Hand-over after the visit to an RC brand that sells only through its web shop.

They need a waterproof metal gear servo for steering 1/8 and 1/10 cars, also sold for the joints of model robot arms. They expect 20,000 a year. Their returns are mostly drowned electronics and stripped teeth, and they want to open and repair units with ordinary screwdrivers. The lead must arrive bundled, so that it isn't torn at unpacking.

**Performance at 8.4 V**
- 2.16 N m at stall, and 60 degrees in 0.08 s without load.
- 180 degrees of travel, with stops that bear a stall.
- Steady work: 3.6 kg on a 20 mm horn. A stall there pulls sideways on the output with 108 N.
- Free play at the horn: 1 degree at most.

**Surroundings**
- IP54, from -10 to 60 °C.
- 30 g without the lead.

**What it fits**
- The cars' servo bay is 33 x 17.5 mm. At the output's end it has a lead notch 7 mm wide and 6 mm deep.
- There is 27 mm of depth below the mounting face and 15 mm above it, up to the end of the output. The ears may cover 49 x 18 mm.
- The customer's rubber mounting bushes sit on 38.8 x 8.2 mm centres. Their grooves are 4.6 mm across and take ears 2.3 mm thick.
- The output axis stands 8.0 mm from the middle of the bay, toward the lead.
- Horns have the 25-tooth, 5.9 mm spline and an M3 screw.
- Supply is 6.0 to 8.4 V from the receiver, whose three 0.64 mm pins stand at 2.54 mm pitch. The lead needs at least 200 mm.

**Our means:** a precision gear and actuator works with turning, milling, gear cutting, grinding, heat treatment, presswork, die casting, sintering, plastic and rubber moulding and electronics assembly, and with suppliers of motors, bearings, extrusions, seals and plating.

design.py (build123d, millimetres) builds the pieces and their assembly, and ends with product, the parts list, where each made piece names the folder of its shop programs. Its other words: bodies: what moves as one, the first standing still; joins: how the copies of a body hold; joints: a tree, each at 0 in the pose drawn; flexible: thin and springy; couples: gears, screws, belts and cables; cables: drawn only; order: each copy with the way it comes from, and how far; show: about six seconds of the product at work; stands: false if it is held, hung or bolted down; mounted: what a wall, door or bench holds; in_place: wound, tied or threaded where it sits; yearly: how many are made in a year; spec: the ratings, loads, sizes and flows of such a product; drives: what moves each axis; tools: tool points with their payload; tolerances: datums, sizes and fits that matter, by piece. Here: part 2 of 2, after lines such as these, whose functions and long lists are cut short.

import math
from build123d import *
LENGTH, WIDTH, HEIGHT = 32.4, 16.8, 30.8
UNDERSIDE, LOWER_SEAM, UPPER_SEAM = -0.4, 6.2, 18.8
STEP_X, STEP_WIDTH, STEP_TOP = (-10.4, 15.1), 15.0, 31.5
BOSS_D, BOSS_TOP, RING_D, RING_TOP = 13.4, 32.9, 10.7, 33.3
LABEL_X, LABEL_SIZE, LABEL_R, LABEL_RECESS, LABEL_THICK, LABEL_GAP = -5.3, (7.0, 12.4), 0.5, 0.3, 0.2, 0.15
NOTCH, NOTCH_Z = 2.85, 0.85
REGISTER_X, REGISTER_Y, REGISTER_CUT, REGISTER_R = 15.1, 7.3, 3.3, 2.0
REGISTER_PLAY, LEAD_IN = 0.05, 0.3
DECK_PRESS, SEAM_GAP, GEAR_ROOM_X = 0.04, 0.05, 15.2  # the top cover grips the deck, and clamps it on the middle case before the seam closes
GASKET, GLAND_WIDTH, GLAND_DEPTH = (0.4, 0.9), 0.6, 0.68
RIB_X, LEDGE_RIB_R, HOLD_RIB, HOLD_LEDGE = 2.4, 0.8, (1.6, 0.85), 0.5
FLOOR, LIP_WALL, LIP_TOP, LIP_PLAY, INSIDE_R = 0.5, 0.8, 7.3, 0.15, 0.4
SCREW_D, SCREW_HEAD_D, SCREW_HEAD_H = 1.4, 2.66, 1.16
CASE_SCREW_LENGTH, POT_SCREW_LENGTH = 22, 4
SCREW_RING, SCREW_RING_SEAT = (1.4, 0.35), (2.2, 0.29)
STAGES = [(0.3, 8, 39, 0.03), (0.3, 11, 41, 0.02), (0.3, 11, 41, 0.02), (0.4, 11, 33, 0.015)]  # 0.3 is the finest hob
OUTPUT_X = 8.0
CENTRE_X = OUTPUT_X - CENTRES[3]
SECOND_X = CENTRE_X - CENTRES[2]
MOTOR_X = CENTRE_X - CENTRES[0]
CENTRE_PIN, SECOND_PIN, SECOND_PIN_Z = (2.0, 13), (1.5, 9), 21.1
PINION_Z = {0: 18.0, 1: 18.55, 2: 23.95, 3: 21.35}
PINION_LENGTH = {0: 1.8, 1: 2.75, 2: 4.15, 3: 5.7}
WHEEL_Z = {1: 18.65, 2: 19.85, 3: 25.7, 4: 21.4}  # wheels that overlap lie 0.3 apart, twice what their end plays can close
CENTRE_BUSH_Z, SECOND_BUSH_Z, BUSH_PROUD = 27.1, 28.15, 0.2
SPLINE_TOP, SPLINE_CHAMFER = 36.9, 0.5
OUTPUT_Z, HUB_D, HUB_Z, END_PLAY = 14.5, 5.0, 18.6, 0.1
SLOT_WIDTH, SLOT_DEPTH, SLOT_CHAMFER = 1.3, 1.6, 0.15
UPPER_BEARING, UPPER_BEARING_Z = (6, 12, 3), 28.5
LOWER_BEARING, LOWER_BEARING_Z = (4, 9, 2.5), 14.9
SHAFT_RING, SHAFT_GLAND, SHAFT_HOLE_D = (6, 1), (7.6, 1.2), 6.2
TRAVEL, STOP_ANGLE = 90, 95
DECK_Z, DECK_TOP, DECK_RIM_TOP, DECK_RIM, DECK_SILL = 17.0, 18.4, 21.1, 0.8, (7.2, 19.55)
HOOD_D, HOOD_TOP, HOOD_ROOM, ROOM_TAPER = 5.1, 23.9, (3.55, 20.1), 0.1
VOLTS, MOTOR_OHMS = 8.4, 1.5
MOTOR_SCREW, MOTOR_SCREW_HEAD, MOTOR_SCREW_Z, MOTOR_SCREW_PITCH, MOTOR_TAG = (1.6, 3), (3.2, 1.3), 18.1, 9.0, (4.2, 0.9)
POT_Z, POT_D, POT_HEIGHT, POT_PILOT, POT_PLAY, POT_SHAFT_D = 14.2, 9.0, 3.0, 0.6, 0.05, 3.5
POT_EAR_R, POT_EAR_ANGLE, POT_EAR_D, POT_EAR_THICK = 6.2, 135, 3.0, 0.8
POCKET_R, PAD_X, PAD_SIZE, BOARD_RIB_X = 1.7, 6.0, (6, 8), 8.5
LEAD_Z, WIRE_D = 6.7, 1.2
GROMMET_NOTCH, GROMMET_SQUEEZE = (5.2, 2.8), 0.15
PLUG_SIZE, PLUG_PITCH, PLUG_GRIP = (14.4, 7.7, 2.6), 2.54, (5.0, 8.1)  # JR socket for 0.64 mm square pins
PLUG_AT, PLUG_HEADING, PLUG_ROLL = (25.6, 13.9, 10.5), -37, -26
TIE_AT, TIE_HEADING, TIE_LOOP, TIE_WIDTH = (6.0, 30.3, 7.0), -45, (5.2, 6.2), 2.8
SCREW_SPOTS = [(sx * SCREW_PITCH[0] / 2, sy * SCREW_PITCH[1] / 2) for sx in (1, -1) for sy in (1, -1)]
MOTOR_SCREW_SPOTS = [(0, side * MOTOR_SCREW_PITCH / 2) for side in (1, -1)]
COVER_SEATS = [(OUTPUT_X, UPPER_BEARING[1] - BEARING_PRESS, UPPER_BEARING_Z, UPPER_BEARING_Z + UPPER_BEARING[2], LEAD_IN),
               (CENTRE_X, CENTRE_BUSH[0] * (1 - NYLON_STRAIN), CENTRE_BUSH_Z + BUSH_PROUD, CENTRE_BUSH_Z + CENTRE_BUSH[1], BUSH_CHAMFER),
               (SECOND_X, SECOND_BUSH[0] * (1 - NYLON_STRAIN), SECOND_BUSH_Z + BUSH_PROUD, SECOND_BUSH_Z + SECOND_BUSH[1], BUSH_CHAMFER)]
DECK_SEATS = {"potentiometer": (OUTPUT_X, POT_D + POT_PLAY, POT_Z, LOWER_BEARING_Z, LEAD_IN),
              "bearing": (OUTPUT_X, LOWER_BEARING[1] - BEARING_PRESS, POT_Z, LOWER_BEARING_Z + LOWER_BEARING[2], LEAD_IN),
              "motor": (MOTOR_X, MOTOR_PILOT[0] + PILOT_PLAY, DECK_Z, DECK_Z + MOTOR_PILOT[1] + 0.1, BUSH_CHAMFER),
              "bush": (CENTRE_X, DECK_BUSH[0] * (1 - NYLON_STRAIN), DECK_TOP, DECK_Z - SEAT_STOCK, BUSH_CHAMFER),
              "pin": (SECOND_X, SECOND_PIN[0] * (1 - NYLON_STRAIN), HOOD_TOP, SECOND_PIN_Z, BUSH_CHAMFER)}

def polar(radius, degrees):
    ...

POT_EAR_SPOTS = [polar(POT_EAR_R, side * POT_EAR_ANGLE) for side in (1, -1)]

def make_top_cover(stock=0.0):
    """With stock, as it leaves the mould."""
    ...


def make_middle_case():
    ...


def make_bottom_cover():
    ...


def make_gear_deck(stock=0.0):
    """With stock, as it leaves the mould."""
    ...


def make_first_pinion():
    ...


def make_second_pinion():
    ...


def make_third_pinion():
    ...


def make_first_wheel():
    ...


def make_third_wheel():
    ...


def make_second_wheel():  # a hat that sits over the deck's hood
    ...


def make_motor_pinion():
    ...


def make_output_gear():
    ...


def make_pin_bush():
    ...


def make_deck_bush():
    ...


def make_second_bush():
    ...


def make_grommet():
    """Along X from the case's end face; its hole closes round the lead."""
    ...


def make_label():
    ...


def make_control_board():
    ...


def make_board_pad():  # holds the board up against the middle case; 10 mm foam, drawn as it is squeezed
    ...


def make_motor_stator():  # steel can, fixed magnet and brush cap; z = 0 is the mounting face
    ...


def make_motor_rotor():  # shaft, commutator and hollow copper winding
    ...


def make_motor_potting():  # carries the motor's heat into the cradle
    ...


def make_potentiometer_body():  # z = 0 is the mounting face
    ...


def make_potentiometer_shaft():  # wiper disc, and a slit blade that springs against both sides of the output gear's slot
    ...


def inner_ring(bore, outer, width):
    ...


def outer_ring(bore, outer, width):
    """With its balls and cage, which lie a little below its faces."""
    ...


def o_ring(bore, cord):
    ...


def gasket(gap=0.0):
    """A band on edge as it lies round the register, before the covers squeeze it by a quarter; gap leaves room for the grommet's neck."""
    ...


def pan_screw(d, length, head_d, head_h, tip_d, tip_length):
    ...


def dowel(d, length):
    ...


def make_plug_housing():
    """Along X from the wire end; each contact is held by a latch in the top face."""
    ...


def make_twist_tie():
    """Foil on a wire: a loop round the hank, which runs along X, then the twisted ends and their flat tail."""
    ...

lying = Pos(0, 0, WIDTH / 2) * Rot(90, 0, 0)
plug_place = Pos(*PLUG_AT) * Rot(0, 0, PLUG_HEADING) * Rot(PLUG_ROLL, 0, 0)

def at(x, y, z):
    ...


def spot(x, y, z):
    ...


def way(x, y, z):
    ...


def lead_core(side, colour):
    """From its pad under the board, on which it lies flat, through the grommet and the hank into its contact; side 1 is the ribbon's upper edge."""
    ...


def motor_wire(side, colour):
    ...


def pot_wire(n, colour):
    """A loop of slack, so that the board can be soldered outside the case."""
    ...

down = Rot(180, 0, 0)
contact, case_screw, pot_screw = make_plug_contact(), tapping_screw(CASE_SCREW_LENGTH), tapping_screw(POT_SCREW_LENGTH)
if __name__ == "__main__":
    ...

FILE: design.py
    motor_screw, screw_ring = pan_screw(*MOTOR_SCREW, *MOTOR_SCREW_HEAD, 1.2, 0.2), o_ring(*SCREW_RING)
    assembly = Compound(children=[
        lying * make_middle_case(),  # Middle case-1
        lying * make_top_cover(),  # Top cover-1
        lying * make_bottom_cover(),  # Bottom cover-1
        lying * make_gear_deck(),  # Gear deck-1
        at(LABEL_X, 0, STEP_TOP - LABEL_RECESS) * make_label(),  # Label-1
        at(OUTPUT_X, 0, 0) * make_output_gear(),  # Output gear-1
        at(CENTRE_X, 0, PINION_Z[3] + PINION_LENGTH[3]) * down * make_third_pinion(),  # Third pinion-1
        at(CENTRE_X, 0, WHEEL_Z[3]) * make_third_wheel(),  # Third wheel-1
        at(SECOND_X, 0, PINION_Z[2]) * make_second_pinion(),  # Second pinion-1
        at(SECOND_X, 0, WHEEL_Z[2]) * make_second_wheel(),  # Second wheel-1
        at(CENTRE_X, 0, PINION_Z[1]) * make_first_pinion(),  # First pinion-1
        at(CENTRE_X, 0, WHEEL_Z[1]) * make_first_wheel(),  # First wheel-1
        at(MOTOR_X, 0, PINION_Z[0]) * make_motor_pinion(),  # Motor pinion-1
        at(CENTRE_X, 0, DECK_Z) * dowel(*CENTRE_PIN),  # Centre pin-1
        at(SECOND_X, 0, SECOND_PIN_Z) * dowel(*SECOND_PIN),  # Second pin-1
        at(CENTRE_X, 0, DECK_Z) * make_deck_bush(),  # Deck bush-1
        at(CENTRE_X, 0, CENTRE_BUSH_Z) * make_pin_bush(),  # Pin bush-1
        at(SECOND_X, 0, SECOND_BUSH_Z) * make_second_bush(),  # Second bush-1
        at(OUTPUT_X, 0, UPPER_BEARING_Z) * inner_ring(*UPPER_BEARING),  # Bearing inner ring-1
        at(OUTPUT_X, 0, UPPER_BEARING_Z) * outer_ring(*UPPER_BEARING),  # Bearing outer ring-1
        at(OUTPUT_X, 0, LOWER_BEARING_Z) * inner_ring(*LOWER_BEARING),  # Lower bearing inner ring-1
        at(OUTPUT_X, 0, LOWER_BEARING_Z) * outer_ring(*LOWER_BEARING),  # Lower bearing outer ring-1
        at(MOTOR_X, 0, DECK_Z) * make_motor_stator(),  # Motor stator-1
        at(MOTOR_X, 0, DECK_Z) * make_motor_rotor(),  # Motor rotor-1
        at(MOTOR_X, 0, 0) * make_motor_potting(),  # Motor potting-1
        *[at(MOTOR_X + x, y, MOTOR_SCREW_Z) * motor_screw for x, y in MOTOR_SCREW_SPOTS],  # Motor screw, thread lock
        at(OUTPUT_X, 0, POT_Z) * make_potentiometer_body(),  # Potentiometer body-1
        at(OUTPUT_X, 0, POT_Z) * make_potentiometer_shaft(),  # Potentiometer shaft-1
        *[at(OUTPUT_X + x, y, POT_Z - POT_EAR_THICK) * down * pot_screw for x, y in POT_EAR_SPOTS],  # Potentiometer screw
        at(0, 0, LIP_TOP) * make_control_board(),  # Control board-1
        at(PAD_X, 0, FLOOR) * make_board_pad(),  # Board pad-1
        at(0, 0, UPPER_SEAM + GLAND_DEPTH / 2) * gasket(),  # Upper gasket-1
        at(0, 0, LOWER_SEAM - GLAND_DEPTH / 2) * gasket(GROMMET_NOTCH[0]),  # Lower gasket-1
        at(OUTPUT_X, 0, UPPER_BEARING_Z + UPPER_BEARING[2] + SHAFT_GLAND[1] / 2 + 0.05) * o_ring(*SHAFT_RING),  # Shaft O-ring-1
        *[at(x, y, NOTCH_Z + SCREW_RING_SEAT[1] / 2) * screw_ring for x, y in SCREW_SPOTS],  # Screw O-ring
        *[at(x, y, NOTCH_Z) * down * case_screw for x, y in SCREW_SPOTS],  # Case screw
        at(LENGTH / 2, 0, LEAD_Z) * make_grommet(),  # Grommet-1
        plug_place * make_plug_housing(),  # Plug housing-1
        *[plug_place * Pos(0, k * PLUG_PITCH, 0) * contact for k in (-1, 0, 1)],  # Plug contact
        Pos(*TIE_AT) * Rot(0, 0, TIE_HEADING) * make_twist_tie(),  # Twist tie-1
    ])

UP, DOWN = way(0, 0, 1), way(0, 0, -1)
BLUE, NYLON, BEARING_STEEL = "#3f74cf plastic", "PA6-GF30", "bearing steel 100Cr6"
BRASS, LIGHT_ALLOY, GEAR_STEEL = "brass C360", "aluminium 7075-T6", "case-hardening steel 16MnCr5"
MOTOR = "coreless DC motor 1215, 8.4 V, 28700 rpm, 15.7 mN m and 5.6 A at stall, with varistor suppression"
POTENTIOMETER = "potentiometer 5k linear, 9 mm, 220 degrees, slit blade shaft"
PLUG = "JR servo socket, 3 ways, 2.54 mm pitch"
STALL, HORN = 2.16, 0.02
horn_seat = spot(OUTPUT_X, 0, (RING_TOP + SPLINE_TOP) / 2)


def copies(name, count):
    return [f"{name}-{k + 1}" for k in range(count)]


def hinge(name, x, z):
    return {"name": name, "type": "hinge", "on": "case", "moves": name, "at": spot(x, 0, z), "axis": UP}


def put(names, heading=UP, travel=20):
    return {"put": names, "from": heading, "travel": travel}


product = {
    "name": "Waterproof metal gear servo",
    "yearly": 20000,
    "pieces": {
        "Middle case": {"folder": "middle_case", "material": "aluminium 6063-T6", "finish": "#d8222f anodised aluminium"},
        "Top cover": {"folder": "top_cover", "material": NYLON, "finish": BLUE},
        "Bottom cover": {"folder": "bottom_cover", "material": NYLON, "finish": BLUE},
        "Gear deck": {"folder": "gear_deck", "material": NYLON, "finish": "black plastic"},
        "Label": {"folder": "label", "material": "PET", "finish": "#e0605a plastic"},
        "Grommet": {"folder": "grommet", "material": "rubber EPDM", "finish": "black rubber"},
        "Output gear": {"folder": "output_gear", "material": GEAR_STEEL, "finish": "nickel"},
        "Third pinion": {"folder": "third_pinion", "material": GEAR_STEEL, "finish": "steel"},
        "Third wheel": {"folder": "third_wheel", "material": GEAR_STEEL, "finish": "steel"},
        "Second pinion": {"folder": "second_pinion", "material": GEAR_STEEL, "finish": "steel"},
        "Second wheel": {"folder": "second_wheel", "material": GEAR_STEEL, "finish": "steel"},
        "First pinion": {"folder": "first_pinion", "material": GEAR_STEEL, "finish": "steel"},
        "First wheel": {"folder": "first_wheel", "material": LIGHT_ALLOY, "finish": "#6b6a63 anodised aluminium"},
        "Motor pinion": {"folder": "motor_pinion", "material": BRASS, "finish": "brass"},
        "Pin bush": {"folder": "pin_bush", "material": BRASS, "finish": "brass"},
        "Deck bush": {"folder": "deck_bush", "material": BRASS, "finish": "brass"},
        "Second bush": {"folder": "second_bush", "material": BRASS, "finish": "brass"},
        "Control board": {"folder": "control_board", "material": "FR4", "finish": "green plastic"},
        "Centre pin": {"bought": "hardened dowel pin {:g} h6 x {}".format(*CENTRE_PIN), "material": BEARING_STEEL, "finish": "steel", "grams": 0.32},
        "Second pin": {"bought": "hardened dowel pin {:g} h6 x {}".format(*SECOND_PIN), "material": BEARING_STEEL, "finish": "steel", "grams": 0.12},
        "Bearing inner ring": {"bought": "open ball bearing L-1260 6x12x3", "material": BEARING_STEEL, "finish": "steel", "grams": 0.35},
        "Bearing outer ring": {"bought": "open ball bearing L-1260 6x12x3", "material": BEARING_STEEL, "finish": "steel", "grams": 0.9},
        "Lower bearing inner ring": {"bought": "open ball bearing L-940 4x9x2.5", "material": BEARING_STEEL, "finish": "steel", "grams": 0.17},
        "Lower bearing outer ring": {"bought": "open ball bearing L-940 4x9x2.5", "material": BEARING_STEEL, "finish": "steel", "grams": 0.46},
        "Motor stator": {"bought": MOTOR, "material": "steel", "finish": "zinc steel", "grams": 6.5,
                         "threads": [{"male": False, "d": MOTOR_SCREW[0], "pitch": 0.35, "from": [x, y, 0], "to": [x, y, -2.3]} for x, y in MOTOR_SCREW_SPOTS]},
        "Motor rotor": {"bought": MOTOR, "material": "copper", "finish": "copper", "grams": 1.0},
        "Motor potting": {"bought": "heat-conducting silicone potting, 1.5 W/m K", "material": "silicone", "finish": "light grey rubber", "grams": 0.04},
        "Motor screw, thread lock": {"bought": "ISO7045 M1.6x3"},
        "Potentiometer body": {"bought": POTENTIOMETER, "material": "PBT-GF30", "finish": "#2f6b45 plastic", "grams": 0.4},
        "Potentiometer shaft": {"bought": POTENTIOMETER, "material": "acetal (POM)", "finish": "white plastic", "grams": 0.1},
        "Potentiometer screw": {"bought": f"TAPPING {SCREW_D}x{POT_SCREW_LENGTH}"},
        "Case screw": {"bought": f"TAPPING {SCREW_D}x{CASE_SCREW_LENGTH}", "finish": "black zinc flake"},
        "Board pad": {"bought": "self-adhesive foam pad 6 x 8", "material": "foam", "finish": "black rubber", "grams": 0.03},
        "Upper gasket": {"bought": "NBR lathe-cut ring 25x{}x{}, stretched round the deck".format(*GASKET), "material": "rubber NBR", "finish": "black rubber", "grams": 0.04},
        "Lower gasket": {"bought": "NBR sealing strip {}x{}, cut to length".format(*GASKET), "material": "rubber NBR", "finish": "black rubber", "grams": 0.04},
        "Shaft O-ring": {"bought": "ORING {}x{}".format(*SHAFT_RING), "material": "rubber NBR"},
        "Screw O-ring": {"bought": "ORING {}x{}".format(*SCREW_RING), "material": "rubber NBR"},
        "Plug housing": {"bought": PLUG, "material": "PA6", "finish": "#26262b plastic", "grams": 0.2},
        "Plug contact": {"bought": PLUG, "material": "phosphor bronze", "finish": "gold", "grams": 0.07},
        "Twist tie": {"bought": "foil twist tie 3 x 80", "material": "PET", "finish": "gold", "grams": 0.1, "flexible": True},  # its core is soft steel wire
    },
    "bodies": {
        "case": ["Middle case-1"],
        "output": ["Output gear-1", "Bearing inner ring-1", "Lower bearing inner ring-1", "Potentiometer shaft-1"],
        "third gear": ["Third pinion-1", "Third wheel-1"],
        "second gear": ["Second pinion-1", "Second wheel-1"],
        "first gear": ["First pinion-1", "First wheel-1"],
        "rotor": ["Motor rotor-1", "Motor pinion-1"],
    },
    "joins": [
        ["First pinion-1", "First wheel-1", "press"], ["Second pinion-1", "Second wheel-1", "press"], ["Third pinion-1", "Third wheel-1", "press"],
        ["Motor pinion-1", "Motor rotor-1", "press"],  # with retaining compound
        ["Gear deck-1", "Top cover-1", "press"],
        ["Deck bush-1", "Gear deck-1", "press"], ["Second pin-1", "Gear deck-1", "press"], ["Lower bearing outer ring-1", "Gear deck-1", "press"],
        ["Pin bush-1", "Top cover-1", "press"], ["Second bush-1", "Top cover-1", "press"], ["Bearing outer ring-1", "Top cover-1", "press"],
        ["Motor potting-1", "Middle case-1", "glue"],
        ["Label-1", "Top cover-1", "glue"], ["Board pad-1", "Bottom cover-1", "glue"],
        ["Lower gasket-1", "Bottom cover-1", "glue"],  # silicone sealant keeps the strip in its groove and closes its ends on the grommet
    ],
    "joints": [
        {**hinge("output", OUTPUT_X, UPPER_BEARING_Z), "range": [-TRAVEL, TRAVEL]},
        hinge("third gear", CENTRE_X, WHEEL_Z[3]), hinge("second gear", SECOND_X, WHEEL_Z[3]), hinge("first gear", CENTRE_X, WHEEL_Z[2]), hinge("rotor", MOTOR_X, DECK_Z),
    ],
    "couples": [
        {"follows": "third gear", "drive": "output", "ratio": -STAGES[3][2] / STAGES[3][1], "between": ["Third pinion-1", "Output gear-1"]},
        {"follows": "second gear", "drive": "third gear", "ratio": -STAGES[2][2] / STAGES[2][1], "between": ["Second pinion-1", "Third wheel-1"]},
        {"follows": "first gear", "drive": "second gear", "ratio": -STAGES[1][2] / STAGES[1][1], "between": ["First pinion-1", "Second wheel-1"]},
        {"follows": "rotor", "drive": "first gear", "ratio": -STAGES[0][2] / STAGES[0][1], "between": ["Motor pinion-1", "First wheel-1"]},
    ],
    # Behind lead and bridge the motor gives 14.3 mN m and 27,500 rpm: x 203 x 0.76 that is 2.2 N m at stall, and 810 degrees a second.
    # The rated third of stall takes 1.7 A while it is lifted. Holding it, the gears' friction helps: 0.9 to 1.3 A and 1.3 to 2.4 W,
    # which warm the case by 25 to 50 K. In hot air, or under more load, the controller takes the current back by its thermistor.
    "drives": [{"joint": "output", "by": ["Motor stator-1", "Motor rotor-1"], "rated": 0.72, "peak": STALL, "speed": 750, "brake": False}],
    # The payload is the rated torque's pull on a 20 mm horn; no horn is fitted, so it stands on the spline
    "tools": [{"on": "Output gear-1", "at": horn_seat, "payload_kg": 3.6}],
    # Supply: 6.0 to 8.4 V from the receiver on the red and brown cores, 5.1 A at stall; the orange core brings the pulse to the controller.
    # Logic: 5 V, 15 mA, from the board's regulator.
    # Motor: the board's four-transistor bridge, by two wires; shorting it is the only brake. There is no fuse: the controller reads the current on a shunt
    # and the cradle's heat on a thermistor, cuts a stall back to a third within half a second, and switches the bridge off at a short or at 80 C.
    # Potentiometer: 5 V, ground and wiper, by three wires to the controller's converter. Taking the supply away stops the servo.
    "cables": [
        lead_core(1, "#6b3f3c"), lead_core(0, "#e2303a"), lead_core(-1, "#eda23a"),
        motor_wire(1, "red"), motor_wire(-1, "black"),
        pot_wire(0, "red"), pot_wire(1, "white"), pot_wire(2, "black"),
    ],
    "order": [
        put(["Middle case-1"]),
        {"group": "motor", "steps": [put(["Motor stator-1", "Motor rotor-1"]), put(["Motor pinion-1"])]},
        {"group": "deck", "steps": [
            put(["Gear deck-1"]), put(["Deck bush-1"]), put(["Second pin-1"]), put(["Lower bearing inner ring-1", "Lower bearing outer ring-1"], DOWN),
            put(["Potentiometer body-1", "Potentiometer shaft-1"], DOWN), put(copies("Potentiometer screw", 2), DOWN),
            put(["@motor"], DOWN), put(copies("Motor screw, thread lock", 2))]},
        put(["@deck"], travel=30),
        {"put": ["Motor potting-1"], "in_place": "poured"},
        {"group": "first gear", "steps": [put(["First wheel-1"]), put(["First pinion-1"])]},
        put(["@first gear"]),  # it nests between the hood and the stop blocks until the centre pin comes
        put(["Output gear-1"], travel=25),
        {"group": "second gear", "steps": [put(["Second wheel-1"]), put(["Second pinion-1"])]},
        put(["@second gear"]),
        {"group": "third gear", "steps": [put(["Third wheel-1"]), put(["Third pinion-1"], DOWN)]},
        put(["@third gear"], way(0, 1, 0)),  # from the side, into the output gear's neck
        put(["Centre pin-1"]),
        put(["Upper gasket-1"], travel=25),
        {"group": "top", "steps": [
            put(["Top cover-1"]), put(["Pin bush-1", "Second bush-1"], DOWN), put(["Shaft O-ring-1"], DOWN), put(["Bearing inner ring-1", "Bearing outer ring-1"], DOWN)]},
        put(["@top"], travel=25),
        put(["Control board-1"], DOWN),  # its eight wires are soldered first, with the grommet already on the lead
        put(["Grommet-1"], DOWN),
        {"group": "bottom", "steps": [put(["Bottom cover-1"]), put(["Board pad-1"]), put(["Lower gasket-1"]), put(copies("Screw O-ring", 4), DOWN)]},
        put(["@bottom"], DOWN),
        put(copies("Case screw", 4), DOWN, 30),
        put(["Label-1"]),
        {"group": "plug", "steps": [put(["Plug housing-1"]), put(copies("Plug contact", 3), [*polar(-1, PLUG_HEADING), 0])]},
        put(["@plug"], [0, 0, 1]),
        {"put": ["Twist tie-1"], "in_place": "tied"},
    ],
    "show": [{"move": {"output": TRAVEL}, "seconds": 1.2}, {"move": {"output": -TRAVEL}, "seconds": 2}, {"move": {"output": 45}, "seconds": 1.2},
             {"move": {"output": -45}, "seconds": 0.9}, {"move": {"output": 0}, "seconds": 0.7}],
    # A mesh's backlash lasts until its centres close by 0.04, so the milled seats are held to 0.02; the faces that set end play to 0.02 each way
    "tolerances": {
        "Gear deck": {"general": "ISO 2768-mK", "datums": [[CENTRE_X, REGISTER_Y - 1, DECK_Z], [CENTRE_X, 0, DECK_Z + 0.6], [OUTPUT_X, 0, LOWER_BEARING_Z + 1]],
                      "features": [*[{"at": [x + d / 2, 0, (mouth + floor) / 2], "size": "JS7", "position": 0.02} for name, (x, d, mouth, floor, _) in DECK_SEATS.items() if name != "potentiometer"],
                                   *[{"at": [0, side * (REGISTER_Y - REGISTER_PLAY), DECK_RIM_TOP - 1], "place": 0.01} for side in (1, -1)],
                                   *[{"at": point, "place": 0.02} for point in ([RIB_X, REGISTER_Y - 0.6, DECK_RIM_TOP], [SECOND_X, 1.5, HOOD_TOP], [OUTPUT_X, 2.4, HUB_Z - END_PLAY])]]},
        "Top cover": {"general": "ISO 2768-mK", "datums": [[RIB_X, REGISTER_Y - 0.6, DECK_RIM_TOP], [OUTPUT_X, 0, UPPER_BEARING_Z + 1], [SECOND_X, 0, SECOND_BUSH_Z + 1]],
                      "features": [*[{"at": [x + d / 2, 0, (mouth + floor) / 2], "size": "JS7", "position": 0.02} for x, d, mouth, floor, _ in COVER_SEATS],
                                   *[{"at": [x + d / 2 - LEAD_IN, 0, floor], "place": 0.02} for x, d, _, floor, _ in COVER_SEATS],
                                   *[{"at": [0, side * (REGISTER_Y - REGISTER_PLAY - DECK_PRESS / 2), DECK_RIM_TOP - 1], "place": 0.01} for side in (1, -1)],
                                   {"at": [REGISTER_X + GLAND_WIDTH / 2, 0, UPPER_SEAM + GLAND_DEPTH], "place": 0.07}]},
        "Output gear": {"general": "ISO 2768-fH", "features": [{"at": [1.4, side * SLOT_WIDTH / 2, OUTPUT_Z + 1], "place": 0.015} for side in (1, -1)]},
    },
    "stands": False,
    "mounted": ["Top cover-1"],
    "spec": {"grams": 30, "volts": VOLTS, "ip": 54, "celsius": [-10, 60], "mates": [["Output gear-1", "M3"]],
             "loads": [{"joint": "output", "newton_metres": STALL}, {"on": "Output gear-1", "newtons": STALL / HORN, "way": [0, 0, -1], "at": horn_seat}]},
}
